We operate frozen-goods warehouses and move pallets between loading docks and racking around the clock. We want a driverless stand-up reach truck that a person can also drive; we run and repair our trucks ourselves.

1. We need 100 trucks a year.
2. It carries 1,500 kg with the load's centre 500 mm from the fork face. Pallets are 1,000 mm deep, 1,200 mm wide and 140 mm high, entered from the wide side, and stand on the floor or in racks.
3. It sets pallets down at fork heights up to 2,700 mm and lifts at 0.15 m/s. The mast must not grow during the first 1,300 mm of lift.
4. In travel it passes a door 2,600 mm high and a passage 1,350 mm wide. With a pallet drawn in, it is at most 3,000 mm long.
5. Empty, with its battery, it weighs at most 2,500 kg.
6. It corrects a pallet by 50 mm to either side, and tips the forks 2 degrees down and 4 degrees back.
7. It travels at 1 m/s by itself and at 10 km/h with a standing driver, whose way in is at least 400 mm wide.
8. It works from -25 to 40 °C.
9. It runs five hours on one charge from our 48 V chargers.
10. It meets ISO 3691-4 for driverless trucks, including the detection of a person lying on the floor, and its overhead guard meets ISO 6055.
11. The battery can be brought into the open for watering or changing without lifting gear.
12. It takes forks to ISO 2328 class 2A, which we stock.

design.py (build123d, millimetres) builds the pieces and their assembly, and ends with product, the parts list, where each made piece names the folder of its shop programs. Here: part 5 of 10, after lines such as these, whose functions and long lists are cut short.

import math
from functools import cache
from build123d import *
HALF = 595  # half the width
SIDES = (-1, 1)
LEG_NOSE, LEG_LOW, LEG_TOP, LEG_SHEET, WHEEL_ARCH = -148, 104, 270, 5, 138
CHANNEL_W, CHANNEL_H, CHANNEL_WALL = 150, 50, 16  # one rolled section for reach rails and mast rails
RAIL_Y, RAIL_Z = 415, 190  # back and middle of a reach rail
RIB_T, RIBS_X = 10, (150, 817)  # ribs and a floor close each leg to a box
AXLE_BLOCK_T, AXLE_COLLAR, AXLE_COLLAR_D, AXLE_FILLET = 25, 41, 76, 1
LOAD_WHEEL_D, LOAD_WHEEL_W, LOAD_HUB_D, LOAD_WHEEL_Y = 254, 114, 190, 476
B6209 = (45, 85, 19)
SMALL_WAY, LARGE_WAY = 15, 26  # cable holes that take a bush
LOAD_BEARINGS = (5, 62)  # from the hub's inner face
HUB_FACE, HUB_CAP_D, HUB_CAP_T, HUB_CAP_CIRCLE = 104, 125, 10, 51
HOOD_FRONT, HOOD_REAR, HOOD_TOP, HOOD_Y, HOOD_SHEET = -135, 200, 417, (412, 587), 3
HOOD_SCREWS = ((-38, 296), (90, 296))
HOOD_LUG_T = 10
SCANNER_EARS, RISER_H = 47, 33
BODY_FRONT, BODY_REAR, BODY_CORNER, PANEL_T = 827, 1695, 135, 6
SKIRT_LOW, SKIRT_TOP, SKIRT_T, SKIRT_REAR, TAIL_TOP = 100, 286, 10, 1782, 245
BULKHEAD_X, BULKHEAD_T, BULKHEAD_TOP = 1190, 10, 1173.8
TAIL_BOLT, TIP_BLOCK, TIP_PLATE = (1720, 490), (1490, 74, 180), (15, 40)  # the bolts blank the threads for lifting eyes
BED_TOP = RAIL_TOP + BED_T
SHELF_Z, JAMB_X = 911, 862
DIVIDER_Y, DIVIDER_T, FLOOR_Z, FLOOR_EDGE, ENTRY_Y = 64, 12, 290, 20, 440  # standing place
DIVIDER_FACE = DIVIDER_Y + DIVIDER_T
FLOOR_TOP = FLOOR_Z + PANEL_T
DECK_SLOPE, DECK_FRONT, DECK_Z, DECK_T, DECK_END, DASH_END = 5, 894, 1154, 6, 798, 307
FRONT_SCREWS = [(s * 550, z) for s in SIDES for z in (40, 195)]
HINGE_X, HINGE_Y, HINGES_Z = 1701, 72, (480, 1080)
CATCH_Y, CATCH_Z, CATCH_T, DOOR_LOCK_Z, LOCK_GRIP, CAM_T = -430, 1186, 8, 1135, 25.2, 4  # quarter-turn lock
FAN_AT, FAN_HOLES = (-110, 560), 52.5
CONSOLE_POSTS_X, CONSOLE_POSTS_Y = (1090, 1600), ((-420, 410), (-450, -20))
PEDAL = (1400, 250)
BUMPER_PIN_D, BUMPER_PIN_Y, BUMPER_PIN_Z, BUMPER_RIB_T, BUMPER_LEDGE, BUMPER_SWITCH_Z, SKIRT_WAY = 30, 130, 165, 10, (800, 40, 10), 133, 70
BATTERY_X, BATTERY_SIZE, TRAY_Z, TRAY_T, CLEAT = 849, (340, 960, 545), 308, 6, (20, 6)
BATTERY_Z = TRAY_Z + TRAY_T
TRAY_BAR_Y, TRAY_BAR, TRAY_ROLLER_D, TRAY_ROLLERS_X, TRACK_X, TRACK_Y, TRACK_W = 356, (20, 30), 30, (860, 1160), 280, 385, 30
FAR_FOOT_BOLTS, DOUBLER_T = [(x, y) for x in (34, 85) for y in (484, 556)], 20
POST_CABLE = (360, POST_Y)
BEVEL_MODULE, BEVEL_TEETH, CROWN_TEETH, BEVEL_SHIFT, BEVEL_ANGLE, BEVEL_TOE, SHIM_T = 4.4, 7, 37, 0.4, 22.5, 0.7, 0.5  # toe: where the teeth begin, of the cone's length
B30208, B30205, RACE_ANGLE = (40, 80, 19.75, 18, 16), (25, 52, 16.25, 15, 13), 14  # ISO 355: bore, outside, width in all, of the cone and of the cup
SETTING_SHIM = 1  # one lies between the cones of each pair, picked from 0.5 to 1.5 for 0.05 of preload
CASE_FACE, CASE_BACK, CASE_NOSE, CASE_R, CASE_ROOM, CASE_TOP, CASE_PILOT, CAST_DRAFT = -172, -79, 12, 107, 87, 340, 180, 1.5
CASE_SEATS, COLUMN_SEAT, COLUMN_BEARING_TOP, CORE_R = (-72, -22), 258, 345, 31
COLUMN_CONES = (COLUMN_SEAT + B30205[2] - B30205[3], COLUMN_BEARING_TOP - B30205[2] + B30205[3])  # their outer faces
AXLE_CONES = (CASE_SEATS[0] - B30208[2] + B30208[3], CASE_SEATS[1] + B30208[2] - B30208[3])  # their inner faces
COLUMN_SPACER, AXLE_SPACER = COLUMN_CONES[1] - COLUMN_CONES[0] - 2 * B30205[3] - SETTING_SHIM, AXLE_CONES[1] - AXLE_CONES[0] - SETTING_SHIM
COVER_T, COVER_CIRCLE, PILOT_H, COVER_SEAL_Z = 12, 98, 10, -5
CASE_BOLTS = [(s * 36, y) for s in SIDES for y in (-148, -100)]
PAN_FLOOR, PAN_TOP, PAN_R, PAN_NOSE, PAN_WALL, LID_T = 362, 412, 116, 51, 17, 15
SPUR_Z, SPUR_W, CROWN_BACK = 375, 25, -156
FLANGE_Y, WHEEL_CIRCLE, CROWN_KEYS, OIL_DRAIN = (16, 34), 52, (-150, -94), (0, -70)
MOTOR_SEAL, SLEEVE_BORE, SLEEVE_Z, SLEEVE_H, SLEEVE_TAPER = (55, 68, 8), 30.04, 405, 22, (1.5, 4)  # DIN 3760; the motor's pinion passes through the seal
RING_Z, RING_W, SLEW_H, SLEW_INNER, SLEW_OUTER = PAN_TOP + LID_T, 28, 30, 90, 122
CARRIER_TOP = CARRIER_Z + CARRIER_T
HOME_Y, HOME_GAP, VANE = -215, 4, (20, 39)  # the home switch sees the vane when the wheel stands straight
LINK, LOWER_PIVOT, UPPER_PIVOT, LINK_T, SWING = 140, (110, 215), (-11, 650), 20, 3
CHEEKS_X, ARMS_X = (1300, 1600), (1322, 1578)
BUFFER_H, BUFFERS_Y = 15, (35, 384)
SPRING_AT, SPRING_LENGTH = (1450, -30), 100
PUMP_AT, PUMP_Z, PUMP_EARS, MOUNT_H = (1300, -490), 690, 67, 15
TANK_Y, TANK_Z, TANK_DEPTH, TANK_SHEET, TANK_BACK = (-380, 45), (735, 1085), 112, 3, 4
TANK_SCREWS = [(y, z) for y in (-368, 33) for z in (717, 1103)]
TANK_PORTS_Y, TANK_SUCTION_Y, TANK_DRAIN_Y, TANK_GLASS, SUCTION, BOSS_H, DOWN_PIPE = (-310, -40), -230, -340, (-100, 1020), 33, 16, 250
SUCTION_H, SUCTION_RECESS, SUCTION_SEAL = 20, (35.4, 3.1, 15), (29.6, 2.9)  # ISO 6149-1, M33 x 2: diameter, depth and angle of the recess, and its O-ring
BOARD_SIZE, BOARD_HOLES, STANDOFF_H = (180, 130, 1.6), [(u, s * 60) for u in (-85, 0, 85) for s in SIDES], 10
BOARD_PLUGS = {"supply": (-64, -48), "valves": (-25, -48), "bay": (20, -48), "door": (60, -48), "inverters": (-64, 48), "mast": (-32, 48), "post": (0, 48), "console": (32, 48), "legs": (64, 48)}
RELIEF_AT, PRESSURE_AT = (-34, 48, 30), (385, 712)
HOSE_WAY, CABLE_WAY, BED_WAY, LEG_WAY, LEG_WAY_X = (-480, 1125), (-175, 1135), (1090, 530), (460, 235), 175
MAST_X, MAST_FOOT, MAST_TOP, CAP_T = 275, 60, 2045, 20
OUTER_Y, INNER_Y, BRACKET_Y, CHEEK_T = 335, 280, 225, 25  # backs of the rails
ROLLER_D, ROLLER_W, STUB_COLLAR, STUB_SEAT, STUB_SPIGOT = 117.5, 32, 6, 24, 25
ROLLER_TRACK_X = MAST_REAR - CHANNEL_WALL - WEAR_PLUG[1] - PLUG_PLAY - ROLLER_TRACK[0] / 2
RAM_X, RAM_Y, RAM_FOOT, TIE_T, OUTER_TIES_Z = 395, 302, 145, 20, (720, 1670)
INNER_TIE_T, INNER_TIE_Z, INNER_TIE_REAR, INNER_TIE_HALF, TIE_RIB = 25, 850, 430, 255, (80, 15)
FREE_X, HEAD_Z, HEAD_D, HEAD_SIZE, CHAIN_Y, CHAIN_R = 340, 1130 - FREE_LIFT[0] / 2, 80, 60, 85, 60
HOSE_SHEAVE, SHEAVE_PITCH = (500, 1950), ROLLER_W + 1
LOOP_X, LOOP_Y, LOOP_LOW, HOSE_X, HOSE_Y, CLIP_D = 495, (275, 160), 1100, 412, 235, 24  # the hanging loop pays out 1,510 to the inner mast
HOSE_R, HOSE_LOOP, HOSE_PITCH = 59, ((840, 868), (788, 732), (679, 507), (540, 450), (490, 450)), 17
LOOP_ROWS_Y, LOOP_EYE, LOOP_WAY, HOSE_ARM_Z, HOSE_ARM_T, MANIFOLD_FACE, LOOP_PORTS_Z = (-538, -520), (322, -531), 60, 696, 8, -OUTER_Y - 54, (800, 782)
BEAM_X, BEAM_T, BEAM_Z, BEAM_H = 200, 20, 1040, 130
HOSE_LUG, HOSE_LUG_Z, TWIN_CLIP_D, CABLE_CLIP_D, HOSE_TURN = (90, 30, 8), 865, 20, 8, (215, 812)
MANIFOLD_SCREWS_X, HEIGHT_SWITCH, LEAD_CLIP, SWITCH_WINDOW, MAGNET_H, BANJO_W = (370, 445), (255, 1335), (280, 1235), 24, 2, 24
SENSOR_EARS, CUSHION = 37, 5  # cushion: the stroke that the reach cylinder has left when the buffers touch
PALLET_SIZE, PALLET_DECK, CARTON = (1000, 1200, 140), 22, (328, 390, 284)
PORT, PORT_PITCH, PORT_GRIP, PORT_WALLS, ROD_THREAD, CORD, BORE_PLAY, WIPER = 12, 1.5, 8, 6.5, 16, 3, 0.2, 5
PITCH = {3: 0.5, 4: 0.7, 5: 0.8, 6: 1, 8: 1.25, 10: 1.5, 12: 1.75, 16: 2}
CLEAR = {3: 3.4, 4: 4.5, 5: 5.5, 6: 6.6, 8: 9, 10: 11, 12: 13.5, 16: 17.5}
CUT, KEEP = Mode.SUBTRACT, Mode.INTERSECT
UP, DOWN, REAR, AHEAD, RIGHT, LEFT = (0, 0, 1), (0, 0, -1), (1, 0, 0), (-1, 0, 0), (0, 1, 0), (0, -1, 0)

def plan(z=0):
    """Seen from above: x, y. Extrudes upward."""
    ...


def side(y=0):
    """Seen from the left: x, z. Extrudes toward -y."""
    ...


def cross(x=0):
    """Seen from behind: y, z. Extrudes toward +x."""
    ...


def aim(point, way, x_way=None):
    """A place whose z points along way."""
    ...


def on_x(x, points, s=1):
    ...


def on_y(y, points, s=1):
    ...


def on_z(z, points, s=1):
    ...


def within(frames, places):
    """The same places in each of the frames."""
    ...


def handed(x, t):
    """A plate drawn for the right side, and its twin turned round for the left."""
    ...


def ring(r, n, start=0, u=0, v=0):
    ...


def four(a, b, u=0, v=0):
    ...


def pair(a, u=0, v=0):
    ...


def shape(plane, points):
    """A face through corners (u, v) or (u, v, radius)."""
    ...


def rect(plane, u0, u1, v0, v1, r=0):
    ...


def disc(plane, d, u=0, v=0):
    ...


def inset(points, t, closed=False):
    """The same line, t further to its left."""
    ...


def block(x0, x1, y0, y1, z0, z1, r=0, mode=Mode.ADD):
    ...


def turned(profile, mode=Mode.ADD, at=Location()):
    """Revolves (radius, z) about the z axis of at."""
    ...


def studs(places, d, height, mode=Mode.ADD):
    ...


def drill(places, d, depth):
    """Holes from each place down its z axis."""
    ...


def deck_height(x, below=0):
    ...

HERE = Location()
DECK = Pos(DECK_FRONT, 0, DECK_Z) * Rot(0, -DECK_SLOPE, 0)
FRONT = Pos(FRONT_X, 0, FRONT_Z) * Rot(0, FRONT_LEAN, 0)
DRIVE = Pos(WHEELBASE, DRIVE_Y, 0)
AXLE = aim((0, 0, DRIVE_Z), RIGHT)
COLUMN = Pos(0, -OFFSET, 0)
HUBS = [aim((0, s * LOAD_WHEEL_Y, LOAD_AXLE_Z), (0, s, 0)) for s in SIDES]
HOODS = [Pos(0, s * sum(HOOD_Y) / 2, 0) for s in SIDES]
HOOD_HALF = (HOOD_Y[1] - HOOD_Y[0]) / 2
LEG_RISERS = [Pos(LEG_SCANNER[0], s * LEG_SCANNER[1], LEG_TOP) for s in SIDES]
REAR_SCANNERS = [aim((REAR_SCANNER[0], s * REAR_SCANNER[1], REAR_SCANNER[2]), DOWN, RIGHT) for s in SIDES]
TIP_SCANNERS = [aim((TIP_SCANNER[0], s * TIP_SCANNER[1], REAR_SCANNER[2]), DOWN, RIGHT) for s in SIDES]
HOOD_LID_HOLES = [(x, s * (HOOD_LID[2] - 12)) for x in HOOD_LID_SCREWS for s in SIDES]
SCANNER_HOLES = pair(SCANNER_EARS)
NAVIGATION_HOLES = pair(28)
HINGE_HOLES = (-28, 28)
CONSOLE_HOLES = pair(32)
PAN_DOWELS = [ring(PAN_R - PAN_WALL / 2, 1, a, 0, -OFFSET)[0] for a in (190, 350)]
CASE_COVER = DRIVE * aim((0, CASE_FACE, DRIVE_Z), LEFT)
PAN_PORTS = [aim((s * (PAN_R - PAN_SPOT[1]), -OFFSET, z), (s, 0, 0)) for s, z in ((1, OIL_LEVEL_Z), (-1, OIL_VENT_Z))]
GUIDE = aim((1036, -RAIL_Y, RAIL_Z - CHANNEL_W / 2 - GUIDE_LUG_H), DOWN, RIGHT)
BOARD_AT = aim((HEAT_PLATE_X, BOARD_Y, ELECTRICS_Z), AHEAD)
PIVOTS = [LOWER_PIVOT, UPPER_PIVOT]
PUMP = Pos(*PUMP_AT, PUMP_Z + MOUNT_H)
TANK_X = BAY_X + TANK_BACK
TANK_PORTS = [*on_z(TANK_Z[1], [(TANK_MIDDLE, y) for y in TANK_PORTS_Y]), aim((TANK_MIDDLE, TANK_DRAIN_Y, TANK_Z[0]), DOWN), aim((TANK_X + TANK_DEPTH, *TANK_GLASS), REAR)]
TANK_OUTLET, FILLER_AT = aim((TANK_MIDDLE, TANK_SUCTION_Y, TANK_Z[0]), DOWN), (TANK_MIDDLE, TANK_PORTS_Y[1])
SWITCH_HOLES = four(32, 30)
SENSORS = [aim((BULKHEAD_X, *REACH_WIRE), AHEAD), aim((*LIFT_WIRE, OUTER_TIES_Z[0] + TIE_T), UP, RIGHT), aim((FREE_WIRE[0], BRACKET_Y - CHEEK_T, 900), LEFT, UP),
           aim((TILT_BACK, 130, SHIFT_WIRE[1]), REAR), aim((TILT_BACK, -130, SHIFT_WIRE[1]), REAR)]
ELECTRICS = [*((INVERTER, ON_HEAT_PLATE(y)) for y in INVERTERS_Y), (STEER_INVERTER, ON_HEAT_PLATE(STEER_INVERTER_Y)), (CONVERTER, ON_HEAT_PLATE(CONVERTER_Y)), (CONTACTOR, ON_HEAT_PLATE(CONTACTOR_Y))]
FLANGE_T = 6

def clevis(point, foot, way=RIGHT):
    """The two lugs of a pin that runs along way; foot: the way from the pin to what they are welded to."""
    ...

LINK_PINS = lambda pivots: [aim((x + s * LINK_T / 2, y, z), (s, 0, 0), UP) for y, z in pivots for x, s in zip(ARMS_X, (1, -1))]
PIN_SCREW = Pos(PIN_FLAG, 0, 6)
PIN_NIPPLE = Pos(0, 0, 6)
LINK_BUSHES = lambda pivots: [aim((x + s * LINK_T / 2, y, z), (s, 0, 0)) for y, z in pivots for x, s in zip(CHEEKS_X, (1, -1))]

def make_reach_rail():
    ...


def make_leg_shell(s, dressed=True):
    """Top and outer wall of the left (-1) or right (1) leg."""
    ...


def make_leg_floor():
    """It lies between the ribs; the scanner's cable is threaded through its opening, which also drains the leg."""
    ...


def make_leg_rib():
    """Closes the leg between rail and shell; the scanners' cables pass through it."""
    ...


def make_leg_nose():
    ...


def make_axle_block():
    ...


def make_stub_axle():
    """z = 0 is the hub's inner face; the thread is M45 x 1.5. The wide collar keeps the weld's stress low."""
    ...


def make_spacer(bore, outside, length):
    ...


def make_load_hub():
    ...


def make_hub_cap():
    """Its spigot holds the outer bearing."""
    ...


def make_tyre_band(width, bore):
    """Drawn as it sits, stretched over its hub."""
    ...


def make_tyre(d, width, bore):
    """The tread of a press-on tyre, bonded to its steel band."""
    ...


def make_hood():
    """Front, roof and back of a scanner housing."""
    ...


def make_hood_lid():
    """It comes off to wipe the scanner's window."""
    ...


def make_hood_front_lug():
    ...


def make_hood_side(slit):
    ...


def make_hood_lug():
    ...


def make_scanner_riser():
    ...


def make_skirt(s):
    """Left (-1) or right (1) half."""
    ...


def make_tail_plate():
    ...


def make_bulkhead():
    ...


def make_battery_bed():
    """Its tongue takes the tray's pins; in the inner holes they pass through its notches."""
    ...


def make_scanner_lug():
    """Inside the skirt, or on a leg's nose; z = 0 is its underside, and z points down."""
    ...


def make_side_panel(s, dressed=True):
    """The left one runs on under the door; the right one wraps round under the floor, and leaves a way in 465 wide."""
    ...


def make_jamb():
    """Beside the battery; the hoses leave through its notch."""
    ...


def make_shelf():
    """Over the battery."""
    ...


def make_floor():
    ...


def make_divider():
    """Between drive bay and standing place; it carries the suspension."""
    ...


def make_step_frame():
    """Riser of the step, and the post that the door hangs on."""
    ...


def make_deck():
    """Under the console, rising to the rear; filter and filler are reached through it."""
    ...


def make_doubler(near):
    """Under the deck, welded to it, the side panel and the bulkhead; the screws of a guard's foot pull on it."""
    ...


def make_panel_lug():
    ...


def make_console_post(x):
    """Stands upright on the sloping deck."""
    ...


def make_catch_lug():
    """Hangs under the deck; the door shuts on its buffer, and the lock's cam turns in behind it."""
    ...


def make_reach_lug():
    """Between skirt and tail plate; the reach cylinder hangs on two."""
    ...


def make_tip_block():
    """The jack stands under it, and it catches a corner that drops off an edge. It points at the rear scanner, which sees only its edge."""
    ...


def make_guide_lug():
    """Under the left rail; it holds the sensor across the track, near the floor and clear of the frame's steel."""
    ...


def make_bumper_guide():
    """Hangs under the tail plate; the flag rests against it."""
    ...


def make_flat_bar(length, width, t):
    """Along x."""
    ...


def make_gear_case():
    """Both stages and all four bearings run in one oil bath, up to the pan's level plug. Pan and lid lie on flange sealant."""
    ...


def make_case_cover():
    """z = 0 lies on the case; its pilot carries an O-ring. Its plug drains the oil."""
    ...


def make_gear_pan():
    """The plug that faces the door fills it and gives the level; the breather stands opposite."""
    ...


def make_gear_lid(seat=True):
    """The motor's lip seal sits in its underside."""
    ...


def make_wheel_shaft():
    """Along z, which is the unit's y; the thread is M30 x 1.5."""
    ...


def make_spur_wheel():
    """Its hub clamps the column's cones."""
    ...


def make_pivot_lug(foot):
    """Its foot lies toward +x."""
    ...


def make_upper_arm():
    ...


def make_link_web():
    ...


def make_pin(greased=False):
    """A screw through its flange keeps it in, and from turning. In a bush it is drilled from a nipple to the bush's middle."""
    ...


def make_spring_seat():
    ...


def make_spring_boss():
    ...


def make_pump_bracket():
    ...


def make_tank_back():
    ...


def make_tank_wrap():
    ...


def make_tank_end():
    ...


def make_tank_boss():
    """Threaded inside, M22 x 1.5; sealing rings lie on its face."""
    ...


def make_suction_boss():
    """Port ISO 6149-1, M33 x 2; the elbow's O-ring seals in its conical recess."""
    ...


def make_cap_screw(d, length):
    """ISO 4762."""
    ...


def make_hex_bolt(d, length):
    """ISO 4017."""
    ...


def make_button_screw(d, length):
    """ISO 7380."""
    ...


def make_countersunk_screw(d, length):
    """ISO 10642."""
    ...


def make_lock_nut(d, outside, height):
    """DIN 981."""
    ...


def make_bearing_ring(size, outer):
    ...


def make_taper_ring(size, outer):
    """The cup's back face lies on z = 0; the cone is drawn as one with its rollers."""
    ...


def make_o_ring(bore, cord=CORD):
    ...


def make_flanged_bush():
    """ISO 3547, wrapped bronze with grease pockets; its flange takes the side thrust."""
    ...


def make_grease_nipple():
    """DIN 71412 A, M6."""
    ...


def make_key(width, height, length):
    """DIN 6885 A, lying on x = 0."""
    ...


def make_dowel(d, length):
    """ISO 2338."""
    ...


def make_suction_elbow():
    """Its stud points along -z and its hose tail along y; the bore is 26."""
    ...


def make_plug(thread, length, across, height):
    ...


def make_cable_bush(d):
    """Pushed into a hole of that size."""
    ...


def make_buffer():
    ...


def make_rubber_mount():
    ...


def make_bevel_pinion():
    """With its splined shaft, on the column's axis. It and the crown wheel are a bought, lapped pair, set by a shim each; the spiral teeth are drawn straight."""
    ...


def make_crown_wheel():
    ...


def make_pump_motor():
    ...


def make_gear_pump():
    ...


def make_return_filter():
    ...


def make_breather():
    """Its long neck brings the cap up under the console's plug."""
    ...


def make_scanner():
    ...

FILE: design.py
@cache
def make_sensor(width, height):
    """A small case with two ears."""
    with BuildPart() as p:
        block(-46, 46, -width / 2, width / 2, 0, FLANGE_T, 4)
        block(-28, 28, -width / 2, width / 2, FLANGE_T, height, 6)
        drill(on_z(FLANGE_T, pair(SENSOR_EARS)), CLEAR[6], FLANGE_T)
    return p.part


@cache
def make_work_lamp():
    with BuildPart() as p:
        add(make_sensor(46, 40))
        extrude(rect(side(24), -30, 48, 36, 120, 22), 48)
        extrude(disc(side(-24), 56, 9, 78), 3)
    return p.part


@cache
def make_horn():
    with BuildPart() as p:
        add(make_sensor(40, 50))
        turned([(0, 30), (4, 30), (17, 50), (0, 50)], CUT)
    return p.part


@cache
def make_push_button():
    with BuildPart() as p:
        turned([(0, -40), (10, -40), (10, -16), (11, -16), (11, 0), (15, 0), (14, 6), (11, 6), (11, 9, 2), (0, 9)])
    return p.part


@cache
def make_navigation_scanner():
    """Its back at z = 0."""
    with BuildPart() as p:
        block(-42, 42, -38, 38, -60, 0, 10)
        turned([(0, -60), (24, -60), (24, -70), (29, -70), (29, -146), (25, -150), (0, -150)])
        drill(on_z(0, NAVIGATION_HOLES), 6, 14)
    return p.part


@cache
def make_camera():
    with BuildPart() as p:
        extrude(rect(side(), -40, 40, -44, 44, 8), 75)
        drill(on_y(0, pair(20)), 5, 12)
    return p.part


@cache
def make_lamp():
    with BuildPart() as p:
        turned([(0, -12), (5, -12), (5, 0), (24, 0), (25, 8), (24, 50, 18), (0, 50)])
    return p.part


@cache
def make_tower_base():
    with BuildPart() as p:
        turned([(0, -14), (11, -14), (11, 0), (25, 0), (25, 48), (0, 48)])
    return p.part


@cache
def make_tower_light():
    with BuildPart() as p:
        studs([HERE], 50, 35)
    return p.part


@cache
def make_stop_button():
    with BuildPart() as p:
        turned([(0, -40), (10, -40), (10, -16), (11, -16), (11, 1), (14, 1), (14, 12), (19, 13), (19, 20, 5), (0, 23)])
    return p.part


@cache
def make_mode_switch():
    with BuildPart() as p:
        turned([(0, -40), (10, -40), (10, -16), (11, -16), (11, 0), (15, 0), (14, 8), (0, 8)])
        extrude(rect(side(1.5), -10, 10, 7, 26, 3), 3)
    return p.part


@cache
def make_steering_sensor():
    with BuildPart() as p:
        turned([(0, 0), (45, 0), (43, 14), (8.05, 14), (8.05, 3), (0, 3)])
        drill(on_z(0, CONSOLE_HOLES, -1), 5, 11)
    return p.part


@cache
def make_hand_wheel():
    with BuildPart() as p:
        turned([(0, 3.1), (8, 3.1), (8, 14.2), (40, 14.2), (36, 30), (0, 32)])
        turned([(100, 12, 9), (125, 12, 9), (125, 36, 9), (100, 36, 9)])
        extrude([Rot(0, 0, a) * rect(plan(21.5), 30, 108, -13, 13) for a in (60, 180, 300)], 5)
        turned([(0, 30), (8, 30), (8, 44), (19, 52, 4), (19, 74, 12), (0, 74)], at=Pos(-112, 0, 0))
    return p.part


@cache
def make_lever_unit():
    """Travel, lift, tilt and reach levers."""
    with BuildPart() as p:
        block(-50, 50, -110, 110, 0, 20, 15)
        for y in (-78, -26, 26, 78):
            turned([(0, 20), (16, 20), (5, 36), (5, 50), (12, 54), (12, 76, 7), (0, 76)], at=Pos(0, y, 0))
        drill(on_z(0, CONSOLE_HOLES, -1), 5, 11)
    return p.part


@cache
def make_touch_panel():
    """It faces the standing place; a grab handle runs down its back edge."""
    with BuildPart() as p:
        block(-60, 60, -28, 28, 0, 14, 10)
        extrude(shape(side(18), [(-70, 12), (58, 12), (62, 150, 8), (-70, 150, 8)]), 36)
        extrude(shape(side(10), [(50, 146), (72, 146, 6), (100, 40), (116, 32, 6), (112, 8, 6), (80, 8, 5), (80, 40), (60, 120), (50, 120)]), 20)
        extrude(rect(side(18), -58, 46, 35, 138, 3), 2, mode=CUT)
        drill(on_z(0, CONSOLE_HOLES, -1), 5, 11)
    return p.part


@cache
def make_pedal():
    with BuildPart() as p:
        block(-75, 75, -50, 50, 0, FLANGE_T, 4)
        extrude(shape(side(30), [(-70, FLANGE_T), (70, FLANGE_T), (70, 12), (-70, 30, 4)]), 60)
        drill(on_z(FLANGE_T, four(66, 41)), CLEAR[6], FLANGE_T)
    return p.part


@cache
def make_back_pad():
    with BuildPart() as p:
        extrude(rect(side(), 1260, 1545, 800, 1170, 40), 45)
        fillet(p.faces().sort_by(Axis.Y)[0].edges(), 18)
    return p.part


@cache
def make_hinge_leaf(s):
    """Frame leaf (1) with pin and stop, door leaf (-1) with the middle knuckle; the axis is z."""
    with BuildPart() as p:
        x = BODY_REAR - HINGE_X
        block(x, x + 3, s * 7, s * 42, -40, 40)
        for z0, z1 in ((-40, -15.2), (15.2, 40)) if s > 0 else ((-15, 15),):
            studs([Pos(0, 0, z0)], 12, z1 - z0)
            block(x, x + 3, 0, s * 7, z0, z1)
        if s > 0:
            studs([Pos(0, 0, -40)], 6, 80)
            block(0, 18, -3, 3, 16, 21)
        else:
            drill([Pos(0, 0, 15)], 6.1, 30)
        drill(on_x(x + 3, [(s * 30, k) for k in HINGE_HOLES]), CLEAR[6], 3)
    return p.part


@cache
def make_lock_housing():
    """z = 0 is the door's outer face; its quadrant stops the barrel after a quarter turn."""
    with BuildPart() as p:
        turned([(6.05, -18), (11, -18), (11, 0), (14, 0), (14, 3), (12, 5), (6.05, 5)])
        extrude(shape(plan(-18), [(-1.5, -1.5), (9.5, -1.5), (9.5, 9.5, 9), (-1.5, 9.5)]), 4, mode=CUT)
    return p.part


@cache
def make_lock_barrel():
    """A square key turns it; the cam sits on its square end."""
    with BuildPart() as p:
        studs([Pos(0, 0, -LOCK_GRIP)], 12, LOCK_GRIP + 1)
        block(-4, 4, -4, 4, 0.2 - LOCK_GRIP - CAM_T, 5)
        block(0, 9, -1.5, 1.5, -18, -14.1)
        drill([aim((0, 0, 0.2 - LOCK_GRIP - CAM_T), DOWN)], 6, 13)
    return p.part


@cache
def make_lock_cam():
    """Its ramps draw the door in on its buffer."""
    with BuildPart() as p:
        extrude(rect(plan(-LOCK_GRIP - CAM_T), -10, 45, -10, 10, 8), CAM_T)
        extrude([shape(cross(15), [(s * 3, -LOCK_GRIP), (s * 10, -LOCK_GRIP), (s * 10, -LOCK_GRIP - 2)]) for s in SIDES], 30, mode=CUT)
        block(-4.05, 4.05, -4.05, 4.05, -LOCK_GRIP - CAM_T, 0, mode=CUT)
    return p.part


@cache
def make_fan():
    with BuildPart() as p:
        block(-60, 60, -60, 60, 0, 25, 6)
        extrude([Rot(0, 0, a) * shape(plan(), [(22, 3), (55, 4), (50, 26), (38, 39), (16, 16)]) for a in range(0, 360, 60)], 25, mode=CUT)
        drill(on_z(25, four(FAN_HOLES, FAN_HOLES)), 4, 25)
    return p.part


@cache
def make_barrel_sensor(d, length):
    with BuildPart() as p:
        studs([HERE], d, -length)
    return p.part


@cache
def make_height_switch():
    with BuildPart() as p:
        block(-44, 44, -42, 42, 0, 4, 5)
        block(-20, 30, -18, 18, 4, 24, 3)
        nose = ROLLER_TRACK_X - HEIGHT_SWITCH[0]
        block(0, nose + 15, -15, 15, 0, 12, 6)
        studs([Pos(nose, 0, 0)], SWITCH_WINDOW - 6, 1 - CHANNEL_WALL)
        drill(on_z(4, SWITCH_HOLES), CLEAR[8], 4)
    return p.part


@cache
def make_manifold():
    """The hose bundle ends in it; z = 0 lies on the lower tie."""
    with BuildPart() as p:
        block(290, 465, 712, 830, 0, 42, 5)
        drill(on_z(42, [(x, OUTER_TIES_Z[0] + TIE_T / 2) for x in MANIFOLD_SCREWS_X]), CLEAR[8], 42)
        drill(on_z(42, [(x, OUTER_TIES_Z[0] + TIE_T / 2) for x in MANIFOLD_SCREWS_X]), 15, 2)
        drill([aim((*PRESSURE_AT, 21), LEFT)], PORT, 12)
    return p.part

# ---------------------------------------------------------------- the load
@cache
def make_pallet():
    """Its upper deck's underside at z = 0, its near face at x = 0."""
    with BuildPart() as p:
        length, width, height = PALLET_SIZE
        block(-length, 0, -width / 2, width / 2, PALLET_DECK - height, PALLET_DECK, 30)
        extrude([rect(cross(-length), s * 130, s * 420, 2 * PALLET_DECK - height, 0, 10) for s in SIDES], length, mode=CUT)
    return p.part


@cache
def make_cartons():
    """Five layers, cross-stacked."""
    with BuildPart() as p:
        length, width, height = CARTON
        block(-3 * length, 0, -1.5 * width, 1.5 * width, 0, 5 * height)
        joints = [rect(side(), -3 * length, 0, k * height - 3, k * height + 3) for k in range(1, 5)]
        for k in range(5):
            joints += [rect(side(), -x - 3, -x + 3, k * height + 3, (k + 1) * height - 3) for x in ((length, 2 * length) if k % 2 == 0 else (length + 25, 2 * length + 50))]
        extrude([Pos(0, y, 0) * joint for joint in joints for y in (1.5 * width, 8 - 1.5 * width)], 8, mode=CUT)
        for x in (-3 * length, -8):
            extrude([rect(cross(x), -1.5 * width, 1.5 * width, k * height - 3, k * height + 3) for k in range(1, 5)], 8, mode=CUT)
            extrude([rect(cross(x), s * width / 2 - 3, s * width / 2 + 3, 0, 5 * height) for s in SIDES], 8, mode=CUT)
    return p.part


# ---------------------------------------------------------------- materials and finishes
S235 = "mild steel S235"
S355 = "structural steel S355"
DC01 = "steel DC01"
CRMO = "alloy steel 42CrMo4"
SHAFT = "hardened shaft steel"
DUCTILE = "ductile iron"
IRON = "cast iron"
SPRING = "spring steel"
ALU = "aluminium 5052-H32"
BRONZE = "phosphor bronze"
RUBBER = "rubber NR"
ABS = "ABS"
FR4 = "FR4"
CASE16 = "case-hardening steel 16MnCr5"
TURQUOISE, GREY, BLACK, BLACK_PLASTIC = "#72d2c8 paint", "#474c66 paint", "#20202a paint", "#1b1b21 plastic"


def each(name, first, last):
    return [f"{name}-{k}" for k in range(first, last + 1)]


def thread(male, d, z0, z1, pitch=None):
    return {"male": male, "d": d, "pitch": pitch or PITCH[d], "from": [0, 0, z0], "to": [0, 0, z1]}


def tapped(places, d, depth, pitch=None):
    return [{"male": False, "d": d, "pitch": pitch or PITCH[d], "from": list(p.position), "to": list((p * Pos(0, 0, -depth)).position)} for p in places]


def hinge(name, on, at, axis, **more):
    return {"name": name, "type": "hinge", "on": on, "moves": name, "at": list(at), "axis": axis, **more}


def slide(name, on, at, axis, travel, **more):
    return {**hinge(name, on, at, axis, **more), "type": "slide", "range": list(travel)}


def put(way, travel, *copies):
    return {"put": list(copies), "from": way, "travel": travel}


def run(d, *way, finish="black rubber", bend=3.3):
    """A cable from corner to corner, each rounded to bend diameters; a name is the body that holds the corners after it."""
    body, corners, through = "frame", [], []
    for item in way:
        body, corners = (item, corners) if isinstance(item, str) else (body, [*corners, (body, Vector(item))])
    legs = [b - a for (_, a), (_, b) in zip(corners, corners[1:])]
    room = [leg.length * (0.98 if k in (0, len(legs) - 1) else 0.49) for k, leg in enumerate(legs)]
    for k, (body, p) in enumerate(corners):
        a, b = legs[max(k - 1, 0)].normalized(), legs[min(k, len(legs) - 1)].normalized()
        cut = min(bend * d * math.tan(math.radians(a.get_angle(b)) / 2), *room[max(k - 1, 0):k + 1])
        through += [[body, list(p - a * cut), list(a)], [body, list(p + b * cut), list(b)]] if cut > 1 else [[body, list(p), list(b)]]
    return {"d": d, "finish": finish, "through": through}


def spot(at, x=0, y=0, z=0):
    return tuple((at * Pos(x, y, z)).position)


def socket(k):
    return spot(ELECTRICS[k][1], z=ELECTRICS[k][0][2])


def terminal(k, stud):
    (width, height, depth), at = ELECTRICS[k]
    return spot(at, stud * width / 6, height / 2 - 36, depth + 2)


def plug(name):
    return spot(BOARD_AT, *BOARD_PLUGS[name], STANDOFF_H + 10)


def out(point, x):
    """From a unit in the electrics bay forward to the lane at x."""
    return [point, (x, *point[1:])]


def bridge(d, a, b, x, **more):
    return run(d, *out(a, x), *out(b, x)[::-1], **more)


def to_bay(point, x, y, z):
    """By the lane at x to an opening in the bulkhead."""
    return [*out(point, x), (x, y, z)]


def to_leg(point, x, s, u=0, v=0):
    """Down beside the battery and through its bed."""
    return [*out(point, x), (x, s * (BED_WAY[1] + v), 1000), (BED_WAY[0] + u, s * (BED_WAY[1] + v), 780)]


def to_mast(d, point, x, layer, row):
    """Through the jamb's notch to the foot of the loop; from there it hangs free to the arm's eye, and turns in to the manifold."""
    loop, y, eye = inset(HOSE_LOOP, layer * HOSE_PITCH), LOOP_ROWS_Y[row], LOOP_EYE[0] - layer * HOSE_PITCH
    body = run(d, *out(point, x), *[(x, y, point[2])] * (point[1] > -480), (x, y, loop[0][1]), *((u, y, v) for u, v in loop), bend=12)
    mast = run(d, "reach carriage", (eye, y, HOSE_ARM_Z - 30), (eye, y, LOOP_PORTS_Z[row]), (eye, MANIFOLD_FACE, LOOP_PORTS_Z[row]), bend=4)
    return {**body, "through": body["through"] + mast["through"]}


def over(centre, y, r, s):
    """Half round a sheave, toward s times x."""
    return [(centre[0] - s * r, y, centre[1] + r), (centre[0] + s * r, y, centre[1] + r)]


def up_mast(x, s, w):
    """From the manifold over the sheave on the outer mast, through the hanging loop and the clip under the cap, and down the inner mast; w: how far outboard it lies on the sheave."""
    y, start, down, up, top = s * (OUTER_Y - STUB_COLLAR - ROLLER_W / 2 + w), -OUTER_Y - 33, s * (LOOP_Y[0] + w), s * (LOOP_Y[1] - w), MAST_TOP - CAP_T - CLIP_D / 2 - 2
    across = [(x, start, 930 + 3 * w), (470, -240, 945 + 3 * w), (470, y, 1000 + 3 * w)] if s > 0 else [(x, start, 1250), (470, y, 1400)]
    return ["reach carriage", (x, start, 830), *across, (LOOP_X, y, 1730), (HOSE_SHEAVE[0] + HOSE_R, y, 1880), *over(HOSE_SHEAVE, y, HOSE_R, -1), (HOSE_SHEAVE[0] - HOSE_R, y, 1880),
            (LOOP_X, down, 1740), (LOOP_X, down, LOOP_LOW - w), (LOOP_X, up, LOOP_LOW - w), (LOOP_X, up, 1720),
            "inner mast", (HOSE_X + 2 * HOSE_R - 8, up, 1890), (HOSE_X + 2 * HOSE_R - 8, up, top), (HOSE_X - 8, up, top), (HOSE_X - 8, up, 1890), (HOSE_X, s * (HOSE_Y - w), 1720)]


def to_bracket(s, w, clip, lane):
    """Through the clip on the inner tie, over the sheave on the free-lift head, down through the clip on the lift bracket and up to the selector valve.
    clip: how high it lies over the tie; lane: how far outboard it lies on this sheave."""
    y, z = s * (CHAIN_Y + SHEAVE_PITCH + lane), INNER_TIE_Z + INNER_TIE_T + clip
    return [(HOSE_X, s * (HOSE_Y - w), z), (HOSE_X, y, z), (HOSE_X, y, 1000), (FREE_X + HOSE_R, y, 1100), "free-lift rod", *over((FREE_X, HEAD_Z), y, HOSE_R, -1),
            "lift bracket", (FREE_X - HOSE_R, y, HOSE_LUG_Z + HOSE_LUG[1] / 2), (FREE_X - HOSE_R, y, HOSE_TURN[1]), (HOSE_TURN[0], y, HOSE_TURN[1]), (HOSE_TURN[0], y, 890),
            (245 + lane, y, 965), (245 + lane, y, BEAM_Z), (245 + lane, s * 81, BEAM_Z)]


if __name__ == "__main__":
    assembly = Compound(children=[
        # Frame, welded
        HERE * make_bulkhead(),  # Bulkhead-1
        *[place * make_reach_rail() for place in [aim((LEG_NOSE, s * RAIL_Y, RAIL_Z), (0, -s, 0)) for s in SIDES]],  # Reach rail
        *[place * make_axle_block() for place in [Pos(0, s * (RAIL_Y + AXLE_BLOCK_T / 2), 0) for s in SIDES]],  # Axle block
        *[place * make_stub_axle() for place in HUBS],  # Stub axle
        *[place * make_leg_nose() for place in handed(LEG_NOSE, RIB_T)],  # Leg nose
        *[place * make_leg_rib() for place in [p for x in RIBS_X for p in handed(x, RIB_T)]],  # Leg rib
        HERE * make_leg_shell(-1),  # Left leg shell-1
        HERE * make_leg_shell(1),  # Right leg shell-1
        *[place * make_leg_floor() for place in [Pos(0, s * (RAIL_Y + HALF - LEG_SHEET) / 2, RAIL_Z - CHANNEL_W / 2) for s in SIDES]],  # Leg floor
        *[place * make_hood_lug() for place in [h * Pos(0, s * (HOOD_HALF - HOOD_SHEET - HOOD_LUG_T / 2), 0) for h in HOODS for s in SIDES]],  # Hood lug
        *[place * make_hood_front_lug() for place in HOODS],  # Hood front lug
        *[place * make_scanner_riser() for place in LEG_RISERS],  # Scanner riser
        HERE * make_battery_bed(),  # Battery bed-1
        *[place * make_flat_bar(BODY_FRONT - TRACK_X, TRACK_W, BED_TOP - LEG_TOP) for place in [Pos(TRACK_X, s * TRACK_Y, LEG_TOP) for s in SIDES]],  # Battery track
        aim((BULKHEAD_X - 15, -100, BATTERY_Z + BATTERY_SIZE[2] + 2), UP, RIGHT) * make_flat_bar(200, 30, 20),  # Battery keeper-1
        HERE * make_skirt(-1),  # Left skirt-1
        HERE * make_skirt(1),  # Right skirt-1
        *[place * make_scanner_lug() for place in REAR_SCANNERS + TIP_SCANNERS],  # Scanner lug
        *[place * make_reach_lug() for place in [Pos(0, p.position.Y, 0) for p in clevis((0, 0, 0), REAR)]],  # Reach lug
        *[place * make_bumper_guide() for place in [Pos(0, s * BUMPER_PIN_Y, 0) for s in SIDES]],  # Bumper guide
        *[place * make_tip_block() for place in [Pos(TIP_BLOCK[0], SKIRT_T - HALF, TIP_BLOCK[1] + TIP_BLOCK[2]) * Rot(180, 0, 0), Pos(TIP_BLOCK[0], HALF - SKIRT_T, 0)]],  # Tip block
        GUIDE * make_guide_lug(),  # Guide lug-1
        HERE * make_tail_plate(),  # Tail plate-1
        aim((SKIRT_REAR + BUMPER_LEDGE[1] / 2, -BUMPER_LEDGE[0] / 2, TAIL_TOP - BUMPER_LEDGE[2]), UP, RIGHT) * make_flat_bar(*BUMPER_LEDGE),  # Bumper ledge-1
        HERE * make_side_panel(-1),  # Left panel-1
        HERE * make_side_panel(1),  # Right panel-1
        HERE * make_floor(),  # Floor-1
        *[place * make_pivot_lug(2 * (LOWER_PIVOT[0] - FLOOR_EDGE)) for place in [aim((x, *LOWER_PIVOT), REAR, UP) for x in CHEEKS_X]],  # Lower pivot lug
        HERE * make_divider(),  # Divider-1
        HERE * make_step_frame(),  # Step frame-1
        *[place * make_pivot_lug(70) for place in [aim((x, *UPPER_PIVOT), REAR, RIGHT) for x in CHEEKS_X]],  # Upper pivot lug
        *[place * make_flat_bar(UPPER_PIVOT[1] - 35 - FLOOR_TOP, 40, LINK_T) for place in [aim((x - LINK_T / 2, DIVIDER_Y - 20, FLOOR_TOP), REAR, UP) for x in CHEEKS_X]],  # Pivot rib
        HERE * make_spring_seat(),  # Spring seat-1
        aim((*SPRING_AT, CARRIER_TOP + SPRING_LENGTH), DOWN) * make_spring_boss(),  # Spring boss-1
        HERE * make_pump_bracket(),  # Pump bracket-1
        *[place * make_jamb() for place in handed(JAMB_X, PANEL_T)],  # Jamb
        HERE * make_shelf(),  # Shelf-1
        *[place * make_panel_lug() for place in [FRONT * Pos(0, y, 0) for y, _ in FRONT_SCREWS[::2]]],  # Panel lug
        DECK * make_deck(),  # Deck-1
        DECK * make_doubler(True),  # Near doubler-1
        DECK * make_doubler(False),  # Far doubler-1
        Pos(BODY_REAR - LOCK_GRIP, CATCH_Y, CATCH_Z) * make_catch_lug(),  # Catch lug-1
        *[place * make_console_post(CONSOLE_POSTS_X[0]) for place in on_z(deck_height(CONSOLE_POSTS_X[0]), [(CONSOLE_POSTS_X[0], y) for y in CONSOLE_POSTS_Y[0]])],  # Front console post
        *[place * make_console_post(CONSOLE_POSTS_X[1]) for place in on_z(deck_height(CONSOLE_POSTS_X[1]), [(CONSOLE_POSTS_X[1], y) for y in CONSOLE_POSTS_Y[1]])],  # Rear console post
        # Load wheels and the scanners over them
        *[place * make_cable_bush(SMALL_WAY) for place in on_z(LEG_TOP, [(LEG_WAY_X, s * LEG_WAY[0]) for s in SIDES])],  # Small cable bush
        *[place * make_cable_bush(SMALL_WAY) for place in on_x(RIBS_X[1] + RIB_T, pair(LEG_WAY[0], 0, LEG_WAY[1]))],  # Small cable bush
        *[place * make_cable_bush(SMALL_WAY) for place in [aim((PEDAL[0], DIVIDER_FACE, FLOOR_TOP + 22), RIGHT), aim((SKIRT_REAR, -SKIRT_WAY, BUMPER_PIN_Z), REAR)]],  # Small cable bush
        *[place * make_cable_bush(LARGE_WAY) for place in within(DECK, on_z(-DECK_T - DOUBLER_T, [POST_CABLE], -1))],  # Large cable bush
        *[place * make_scanner() for place in within(LEG_RISERS, [Pos(0, 0, RISER_H)])],  # Safety scanner
        *[place * make_cap_screw(5, 14) for place in within(LEG_RISERS, on_z(RISER_H + 5, SCANNER_HOLES))],  # Scanner screw
        HOODS[0] * make_hood(),  # Hood-1
        HOODS[0] * Pos(0, -(HOOD_HALF - HOOD_SHEET / 2), 0) * make_hood_side(True),  # Hood outer side-1
        HOODS[0] * Pos(0, (HOOD_HALF - HOOD_SHEET / 2), 0) * make_hood_side(False),  # Hood inner side-1
        HOODS[1] * make_hood(),  # Hood-2
        HOODS[1] * Pos(0, (HOOD_HALF - HOOD_SHEET / 2), 0) * make_hood_side(True),  # Hood outer side-2
        HOODS[1] * Pos(0, -(HOOD_HALF - HOOD_SHEET / 2), 0) * make_hood_side(False),  # Hood inner side-2
        *[place * make_button_screw(8, 12) for place in [p for s in SIDES for p in within(HOODS, on_y(s * HOOD_HALF, HOOD_SCREWS, s))]],  # Hood screw, thread lock
        *[place * make_button_screw(8, 12) for place in within(HOODS, on_x(HOOD_FRONT, [(0, HOOD_SCREWS[0][1])], -1))],  # Hood screw, thread lock
        *[place * make_hood_lid() for place in HOODS],  # Hood lid
        *[place * make_button_screw(4, 8) for place in within(HOODS, on_z(HOOD_TOP + HOOD_SHEET, HOOD_LID_HOLES))],  # Hood lid screw, thread lock
        HUBS[0] * make_load_hub(),  # Load hub-1
        HUBS[0] * make_tyre_band(LOAD_WHEEL_W, LOAD_HUB_D),  # Load tyre band-1
        HUBS[0] * make_tyre(LOAD_WHEEL_D, LOAD_WHEEL_W, LOAD_HUB_D),  # Load tyre-1
        HUBS[0] * Pos(0, 0, LOAD_BEARINGS[0]) * make_bearing_ring(B6209, False),  # Wheel bearing inner ring-1
        HUBS[0] * Pos(0, 0, LOAD_BEARINGS[0]) * make_bearing_ring(B6209, True),  # Wheel bearing outer ring-1
        HUBS[0] * Pos(0, 0, LOAD_BEARINGS[0] + B6209[2]) * make_spacer(B6209[0] + 0.3, 55, LOAD_BEARINGS[1] - LOAD_BEARINGS[0] - B6209[2]),  # Wheel spacer-1
        HUBS[0] * Pos(0, 0, LOAD_BEARINGS[1]) * make_bearing_ring(B6209, False),  # Wheel bearing inner ring-2
        HUBS[0] * Pos(0, 0, LOAD_BEARINGS[1]) * make_bearing_ring(B6209, True),  # Wheel bearing outer ring-2
        HUBS[0] * Pos(0, 0, LOAD_BEARINGS[1] + B6209[2]) * make_lock_nut(B6209[0], 58, 9),  # Axle nut-1
        HUBS[0] * Pos(0, 0, HUB_FACE) * make_hub_cap(),  # Hub cap-1
        *[place * make_countersunk_screw(6, 20) for place in within(HUBS[0], on_z(HUB_FACE + HUB_CAP_T, ring(HUB_CAP_CIRCLE, 3)))],  # Hub cap screw, thread lock
        HUBS[1] * make_load_hub(),  # Load hub-2
        HUBS[1] * make_tyre_band(LOAD_WHEEL_W, LOAD_HUB_D),  # Load tyre band-2
        HUBS[1] * make_tyre(LOAD_WHEEL_D, LOAD_WHEEL_W, LOAD_HUB_D),  # Load tyre-2
        HUBS[1] * Pos(0, 0, LOAD_BEARINGS[0]) * make_bearing_ring(B6209, False),  # Wheel bearing inner ring-3
        HUBS[1] * Pos(0, 0, LOAD_BEARINGS[0]) * make_bearing_ring(B6209, True),  # Wheel bearing outer ring-3
        HUBS[1] * Pos(0, 0, LOAD_BEARINGS[0] + B6209[2]) * make_spacer(B6209[0] + 0.3, 55, LOAD_BEARINGS[1] - LOAD_BEARINGS[0] - B6209[2]),  # Wheel spacer-2
        HUBS[1] * Pos(0, 0, LOAD_BEARINGS[1]) * make_bearing_ring(B6209, False),  # Wheel bearing inner ring-4
        HUBS[1] * Pos(0, 0, LOAD_BEARINGS[1]) * make_bearing_ring(B6209, True),  # Wheel bearing outer ring-4
        HUBS[1] * Pos(0, 0, LOAD_BEARINGS[1] + B6209[2]) * make_lock_nut(B6209[0], 58, 9),  # Axle nut-2
        HUBS[1] * Pos(0, 0, HUB_FACE) * make_hub_cap(),  # Hub cap-2
        *[place * make_countersunk_screw(6, 20) for place in within(HUBS[1], on_z(HUB_FACE + HUB_CAP_T, ring(HUB_CAP_CIRCLE, 3)))],  # Hub cap screw, thread lock
        # Suspension
        *[place * make_flanged_bush() for place in LINK_BUSHES(PIVOTS)],  # Pivot bush
        *[place * make_buffer() for place in on_z(FLOOR_Z, [(x, y) for x in ARMS_X for y in BUFFERS_Y], -1)],  # Buffer
        *[place * make_buffer() for place in on_x(BULKHEAD_X, pair(OUTER_Y + CHEEK_T / 2, 0, RAIL_Z), -1)],  # Buffer
        SENSORS[0] * make_sensor(40, 62),  # Draw-wire sensor-1
        *[place * make_cap_screw(6, 16) for place in within(SENSORS[0], on_z(FLANGE_T, pair(SENSOR_EARS)))],  # Sensor screw
        Pos(0, UPPER_PIVOT[0] - LINK / 2, UPPER_PIVOT[1]) * make_link_web(),  # Link web-1
        Pos(ARMS_X[0], 0, 0) * make_upper_arm(),  # Upper arm-1
        Pos(ARMS_X[1], 0, 0) * make_upper_arm(),  # Upper arm-2
        LINK_PINS([UPPER_PIVOT])[0] * make_pin(True),  # Pivot pin-1
        LINK_PINS([UPPER_PIVOT])[0] * PIN_NIPPLE * make_grease_nipple(),  # Grease nipple-1
        LINK_PINS([UPPER_PIVOT])[0] * PIN_SCREW * make_cap_screw(6, 16),  # Pin screw, thread lock-1
        LINK_PINS([UPPER_PIVOT])[1] * make_pin(True),  # Pivot pin-2
        LINK_PINS([UPPER_PIVOT])[1] * PIN_NIPPLE * make_grease_nipple(),  # Grease nipple-2
        LINK_PINS([UPPER_PIVOT])[1] * PIN_SCREW * make_cap_screw(6, 16),  # Pin screw, thread lock-2
        # Hydraulic supply
        HERE * make_tank_back(),  # Tank back-1
        HERE * make_tank_wrap(),  # Tank wrap-1
        Pos(0, TANK_Y[0] + TANK_SHEET / 2, 0) * make_tank_end(),  # Tank end-1
        Pos(0, TANK_Y[1] - TANK_SHEET / 2, 0) * make_tank_end(),  # Tank end-2
        *[place * make_tank_boss() for place in TANK_PORTS],  # Tank boss
        TANK_OUTLET * make_suction_boss(),  # Suction boss-1
        TANK_PORTS[0] * Pos(0, 0, -TANK_SHEET - DOWN_PIPE) * make_spacer(24, 30, DOWN_PIPE),  # Return pipe-1
        TANK_PORTS[0] * Pos(0, 0, BOSS_H) * make_return_filter(),  # Return filter-1
        TANK_PORTS[1] * Pos(0, 0, BOSS_H) * make_breather(),  # Filler breather-1
        TANK_PORTS[2] * Pos(0, 0, BOSS_H) * make_plug(22, 14, 27, 10),  # Drain plug-1
        TANK_PORTS[3] * Pos(0, 0, BOSS_H) * make_plug(22, 14, 27, 10),  # Level glass-1
        TANK_OUTLET * Pos(0, 0, SUCTION_H) * make_suction_elbow(),  # Suction adapter-1
        TANK_OUTLET * Pos(0, 0, SUCTION_H - SUCTION_SEAL[1] / 2) * make_o_ring(*SUCTION_SEAL),  # Suction seal-1
        *[place * make_hex_bolt(8, 12) for place in on_x(TANK_X, TANK_SCREWS)],  # Tank screw, thread lock
        *[place * make_rubber_mount() for place in within(PUMP, on_z(-MOUNT_H, four(PUMP_EARS, PUMP_EARS)))],  # Pump mount
        PUMP * make_pump_motor(),  # Pump motor-1
        PUMP * make_gear_pump(),  # Gear pump-1
        *[place * make_cap_screw(8, 20) for place in within(PUMP, on_z(10, four(PUMP_EARS, PUMP_EARS)))],  # Pump screw, thread lock
        # Drive unit
        DRIVE * make_gear_case(),  # Gear case-1
        DRIVE * COLUMN * make_bevel_pinion(),  # Bevel pinion-1
        DRIVE * COLUMN * Pos(0, 0, COLUMN_CONES[0] - SHIM_T) * make_spacer(25.1, 35, SHIM_T),  # Pinion shim-1
        DRIVE * COLUMN * Pos(0, 0, COLUMN_SEAT) * make_taper_ring(B30205, False),  # Column bearing inner ring-1
        DRIVE * COLUMN * Pos(0, 0, COLUMN_SEAT) * make_taper_ring(B30205, True),  # Column bearing outer ring-1
        DRIVE * COLUMN * Pos(0, 0, COLUMN_SEAT + B30205[2]) * make_spacer(25.3, 32, COLUMN_SPACER),  # Column spacer-1
        DRIVE * COLUMN * Pos(0, 0, COLUMN_SEAT + B30205[2] + COLUMN_SPACER) * make_spacer(25.1, 35, SETTING_SHIM),  # Column shim-1
        DRIVE * COLUMN * aim((0, 0, COLUMN_BEARING_TOP), DOWN) * make_taper_ring(B30205, False),  # Column bearing inner ring-2
        DRIVE * COLUMN * aim((0, 0, COLUMN_BEARING_TOP), DOWN) * make_taper_ring(B30205, True),  # Column bearing outer ring-2
        DRIVE * AXLE * Pos(0, 0, CASE_SEATS[1]) * make_taper_ring(B30208, False),  # Axle bearing inner ring-1
        DRIVE * AXLE * Pos(0, 0, CASE_SEATS[1]) * make_taper_ring(B30208, True),  # Axle bearing outer ring-1
        DRIVE * AXLE * Pos(0, 0, CASE_NOSE - 10) * make_spacer(50, B30208[1], 10),  # Shaft seal-1
        DRIVE * AXLE * make_wheel_shaft(),  # Wheel shaft-1
        DRIVE * AXLE * Pos(0, 0, AXLE_CONES[0] + SETTING_SHIM) * make_spacer(40.3, 50, AXLE_SPACER),  # Axle spacer-1
        DRIVE * AXLE * Pos(0, 0, AXLE_CONES[0]) * make_spacer(40.1, 50, SETTING_SHIM),  # Axle shim-1
        DRIVE * AXLE * aim((0, 0, CASE_SEATS[0]), DOWN) * make_taper_ring(B30208, False),  # Axle bearing inner ring-2
        DRIVE * AXLE * aim((0, 0, CASE_SEATS[0]), DOWN) * make_taper_ring(B30208, True),  # Axle bearing outer ring-2
        DRIVE * AXLE * Pos(0, 0, CASE_SEATS[0] - B30208[2] - SHIM_T) * make_spacer(40.1, 50, SHIM_T),  # Crown shim-1
        DRIVE * AXLE * Pos(15, 0, CROWN_KEYS[0]) * make_key(12, 8, CROWN_KEYS[1] - CROWN_KEYS[0]),  # Crown key-1
        DRIVE * AXLE * Rot(0, 0, 180) * Pos(15, 0, CROWN_KEYS[0]) * make_key(12, 8, CROWN_KEYS[1] - CROWN_KEYS[0]),  # Crown key-2
        DRIVE * AXLE * make_crown_wheel(),  # Crown wheel-1
        DRIVE * AXLE * Pos(0, 0, CROWN_BACK - 7) * make_lock_nut(30, 45, 7),  # Crown nut-1
        CASE_COVER * make_case_cover(),  # Case cover-1
        CASE_COVER * Pos(0, 0, COVER_SEAL_Z) * make_o_ring(175),  # Cover seal-1
        *[place * make_plug(PORT, COVER_T, 17, 8) for place in [CASE_COVER * Pos(*OIL_DRAIN, COVER_T), DRIVE * PAN_PORTS[0]]],  # Oil plug
        *[place * make_hex_bolt(8, 25) for place in within(CASE_COVER, on_z(COVER_T, ring(COVER_CIRCLE, 6)))],  # Cover bolt
        DRIVE * make_gear_pan(),  # Gear pan-1
        DRIVE * PAN_PORTS[1] * make_plug(PORT, PORT_GRIP, 17, 14),  # Gear breather-1
        *[place * make_cap_screw(10, 40) for place in within(DRIVE, on_z(PAN_FLOOR, CASE_BOLTS))],  # Pan screw, thread lock
        DRIVE * COLUMN * make_spur_wheel(),  # Spur wheel-1
        DRIVE * COLUMN * Pos(0, 0, SPUR_Z + SPUR_W) * make_lock_nut(20, 32, 6),  # Spur nut-1
        DRIVE * make_gear_lid(),  # Gear lid-1
        DRIVE * Pos(0, 0, PAN_TOP) * make_spacer(*MOTOR_SEAL),  # Motor seal-1
        *[place * make_dowel(6, 24) for place in within(DRIVE, on_z(PAN_TOP - 12, PAN_DOWELS))],  # Pan dowel
        DRIVE * aim((-VANE[0] / 2, HOME_Y, RING_Z), REAR, UP) * make_flat_bar(VANE[1], VANE[0], VANE[0]),  # Home vane-1
